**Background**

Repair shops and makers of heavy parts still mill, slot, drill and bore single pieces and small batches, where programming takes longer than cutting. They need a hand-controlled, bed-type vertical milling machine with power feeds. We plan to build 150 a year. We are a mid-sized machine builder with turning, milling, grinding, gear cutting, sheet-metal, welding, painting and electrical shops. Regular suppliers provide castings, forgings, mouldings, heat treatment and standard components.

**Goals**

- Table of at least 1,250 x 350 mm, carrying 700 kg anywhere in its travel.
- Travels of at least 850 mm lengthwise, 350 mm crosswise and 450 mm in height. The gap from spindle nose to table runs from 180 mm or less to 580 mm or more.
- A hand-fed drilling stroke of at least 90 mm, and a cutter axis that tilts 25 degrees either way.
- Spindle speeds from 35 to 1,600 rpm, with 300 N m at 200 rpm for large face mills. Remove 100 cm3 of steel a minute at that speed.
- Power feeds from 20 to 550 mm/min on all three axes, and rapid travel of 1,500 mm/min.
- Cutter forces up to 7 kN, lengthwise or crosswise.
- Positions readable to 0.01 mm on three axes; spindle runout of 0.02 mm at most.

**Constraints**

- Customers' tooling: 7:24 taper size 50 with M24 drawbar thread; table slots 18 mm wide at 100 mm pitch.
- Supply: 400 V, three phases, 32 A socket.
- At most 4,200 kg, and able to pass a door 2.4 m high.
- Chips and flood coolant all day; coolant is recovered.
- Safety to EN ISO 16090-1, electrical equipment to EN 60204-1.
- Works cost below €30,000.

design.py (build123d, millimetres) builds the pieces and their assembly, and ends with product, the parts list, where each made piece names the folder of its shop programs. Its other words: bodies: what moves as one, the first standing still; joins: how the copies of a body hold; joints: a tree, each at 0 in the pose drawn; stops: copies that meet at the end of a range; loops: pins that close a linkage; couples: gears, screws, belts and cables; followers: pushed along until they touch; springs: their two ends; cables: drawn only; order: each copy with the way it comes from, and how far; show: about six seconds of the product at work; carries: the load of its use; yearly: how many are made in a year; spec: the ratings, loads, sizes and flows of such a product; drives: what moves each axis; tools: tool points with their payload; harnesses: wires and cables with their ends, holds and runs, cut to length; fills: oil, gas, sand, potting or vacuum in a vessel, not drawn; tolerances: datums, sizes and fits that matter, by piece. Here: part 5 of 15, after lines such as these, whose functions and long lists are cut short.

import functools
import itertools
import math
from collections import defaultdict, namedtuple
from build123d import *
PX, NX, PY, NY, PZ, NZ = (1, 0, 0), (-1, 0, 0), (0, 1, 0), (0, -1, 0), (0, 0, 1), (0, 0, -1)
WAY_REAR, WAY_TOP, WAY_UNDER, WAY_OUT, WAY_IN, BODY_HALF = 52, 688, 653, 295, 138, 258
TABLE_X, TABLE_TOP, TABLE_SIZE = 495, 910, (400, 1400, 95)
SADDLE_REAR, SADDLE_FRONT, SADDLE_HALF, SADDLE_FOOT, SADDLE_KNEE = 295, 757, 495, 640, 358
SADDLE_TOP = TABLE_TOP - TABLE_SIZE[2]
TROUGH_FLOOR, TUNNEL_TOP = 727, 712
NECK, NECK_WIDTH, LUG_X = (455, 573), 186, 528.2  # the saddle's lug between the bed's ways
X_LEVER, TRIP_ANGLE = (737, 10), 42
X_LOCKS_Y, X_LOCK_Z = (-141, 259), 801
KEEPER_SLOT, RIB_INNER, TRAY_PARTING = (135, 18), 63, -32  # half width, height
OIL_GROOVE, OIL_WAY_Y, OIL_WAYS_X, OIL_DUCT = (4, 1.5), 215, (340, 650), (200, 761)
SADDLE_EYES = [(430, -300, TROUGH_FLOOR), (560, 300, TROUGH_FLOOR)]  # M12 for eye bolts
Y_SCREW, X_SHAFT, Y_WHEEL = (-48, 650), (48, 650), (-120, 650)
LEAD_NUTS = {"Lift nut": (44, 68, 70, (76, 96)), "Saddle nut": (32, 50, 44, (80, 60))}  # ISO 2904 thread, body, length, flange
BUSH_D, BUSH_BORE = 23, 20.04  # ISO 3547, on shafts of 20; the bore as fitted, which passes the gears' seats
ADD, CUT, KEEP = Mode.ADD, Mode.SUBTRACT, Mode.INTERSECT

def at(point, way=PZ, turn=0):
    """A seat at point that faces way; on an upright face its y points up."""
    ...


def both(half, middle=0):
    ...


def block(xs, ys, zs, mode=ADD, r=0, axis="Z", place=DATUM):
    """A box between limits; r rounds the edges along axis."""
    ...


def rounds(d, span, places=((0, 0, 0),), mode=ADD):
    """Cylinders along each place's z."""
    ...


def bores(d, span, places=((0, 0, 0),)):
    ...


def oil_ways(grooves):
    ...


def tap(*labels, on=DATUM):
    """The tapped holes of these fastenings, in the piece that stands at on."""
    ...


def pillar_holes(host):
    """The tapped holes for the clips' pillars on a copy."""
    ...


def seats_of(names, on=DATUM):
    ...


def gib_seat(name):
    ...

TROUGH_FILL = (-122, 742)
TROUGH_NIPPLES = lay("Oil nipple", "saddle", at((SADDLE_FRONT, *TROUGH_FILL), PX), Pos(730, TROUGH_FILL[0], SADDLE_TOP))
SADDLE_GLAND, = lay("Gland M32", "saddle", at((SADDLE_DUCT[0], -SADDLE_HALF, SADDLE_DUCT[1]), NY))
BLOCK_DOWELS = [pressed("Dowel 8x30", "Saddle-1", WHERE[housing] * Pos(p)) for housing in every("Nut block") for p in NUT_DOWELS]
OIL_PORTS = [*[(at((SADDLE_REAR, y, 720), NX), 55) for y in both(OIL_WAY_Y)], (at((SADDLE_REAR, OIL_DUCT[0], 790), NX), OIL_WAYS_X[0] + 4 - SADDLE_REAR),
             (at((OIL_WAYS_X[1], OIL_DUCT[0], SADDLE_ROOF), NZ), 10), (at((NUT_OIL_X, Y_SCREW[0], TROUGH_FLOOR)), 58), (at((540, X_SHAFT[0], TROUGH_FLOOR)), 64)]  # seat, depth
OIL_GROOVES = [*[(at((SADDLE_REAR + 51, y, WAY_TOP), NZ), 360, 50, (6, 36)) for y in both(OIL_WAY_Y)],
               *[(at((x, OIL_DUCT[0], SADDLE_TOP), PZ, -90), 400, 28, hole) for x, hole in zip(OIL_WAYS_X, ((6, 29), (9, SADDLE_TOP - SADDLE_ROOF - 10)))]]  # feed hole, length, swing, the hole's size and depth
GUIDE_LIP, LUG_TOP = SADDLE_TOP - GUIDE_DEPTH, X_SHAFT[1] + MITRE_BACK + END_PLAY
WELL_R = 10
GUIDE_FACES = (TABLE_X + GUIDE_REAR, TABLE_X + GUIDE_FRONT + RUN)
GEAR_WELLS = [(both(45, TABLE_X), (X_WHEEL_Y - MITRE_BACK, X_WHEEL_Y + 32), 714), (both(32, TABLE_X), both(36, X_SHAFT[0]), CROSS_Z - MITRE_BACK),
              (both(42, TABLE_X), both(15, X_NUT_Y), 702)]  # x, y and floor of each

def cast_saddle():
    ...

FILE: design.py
def make_saddle():
    with BuildPart() as saddle:
        add(cast_saddle())
        block(both(KEEPER_SLOT[0], TABLE_X), both(SADDLE_HALF), (GUIDE_LIP - KEEPER_SLOT[1], GUIDE_LIP), CUT)
        for xs, ys, floor in GEAR_WELLS:
            block(xs, ys, (floor, GUIDE_LIP), CUT, r=WELL_R)
        with BuildPart(mode=CUT):
            rounds(BUSH_D, (LUG_TOP, TUNNEL_TOP), [(TABLE_X, X_SHAFT[0])])
            rounds(32, (LUG_X, NECK[1]), [at((0, *X_SHAFT), PX)])
            rounds(LEAD_NUTS["Saddle nut"][1], (LUG_X, NECK[1]), [at((0, *Y_SCREW), PX)])
            rounds(56, (TABLE_X - SADDLE_FRONT, 0), seats_of(["Table wheel sleeve-1"]))
            rounds(32, (-20, 0), seats_of(["Shaft cap-1"]))
        gib_seat("Saddle gib")
        gib_seat("Table gib")
        bores(32, (-14, 0), seats_of([SADDLE_GLAND]))
        bores(22, (-75, 0), seats_of([SADDLE_GLAND]))
        locks = [at((SADDLE_FRONT, y, X_LOCK_Z), PX) for y in X_LOCKS_Y]
        with BuildPart(mode=CUT):
            rounds(12, (-44, 0), locks)
            rounds(10.2, (GUIDE_FACES[1] - SADDLE_FRONT, 0), locks)
            rounds(12, (-56, 0), seats_of(["Short lock screw-2"]))
            rounds(10, (-10, 0), seats_of(TROUGH_NIPPLES))
            rounds(5, (TROUGH_FILL[1] - SADDLE_TOP, 0), seats_of(TROUGH_NIPPLES[1:]))
            rounds(6, (-80, 0), seats_of(TROUGH_NIPPLES[:1]))  # fills the trough, and passes under the cable way
            rounds(8, (-2, 12), seats_of(BLOCK_DOWELS))
            rounds(12, (-24, 0), SADDLE_EYES)
            rounds(22, (SADDLE_TOP - 17, SADDLE_TOP), [X_LEVER])  # M22x1.5
        # Oil passages and grooves
        with BuildPart(mode=CUT):
            rounds(20, (SADDLE_REAR, GUIDE_FACES[0]), [at((0, *OIL_DUCT), PX)])
            for seat, depth in OIL_PORTS:
                rounds(8, (-10, 0), [seat])
                rounds(5, (-depth, 0), [seat])
        oil_ways(OIL_GROOVES)
        tap("Saddle keeper", "Short keeper", "Saddle wiper", "Saddle wiper left", "Saddle nut", "Saddle cover", "Saddle panel", "Nut block", "Shaft block",
            "Shaft cap", "Table wheel sleeve", "Rule pointer", "Table reader", "Oil manifold", "Cover apron", "Tie mount")
        pillar_holes("Saddle-1")
    return saddle.part


def keeper_section(play, edge=SADDLE_KNEE - 335, depth=25):
    lip = SADDLE_FOOT - WAY_UNDER + play
    return [(edge, 0), (edge, depth), (BODY_HALF + 4 - 335, depth), (BODY_HALF + 4 - 335, lip), (WAY_OUT - 1 - 335, lip), (WAY_OUT - 1 - 335, 0)]
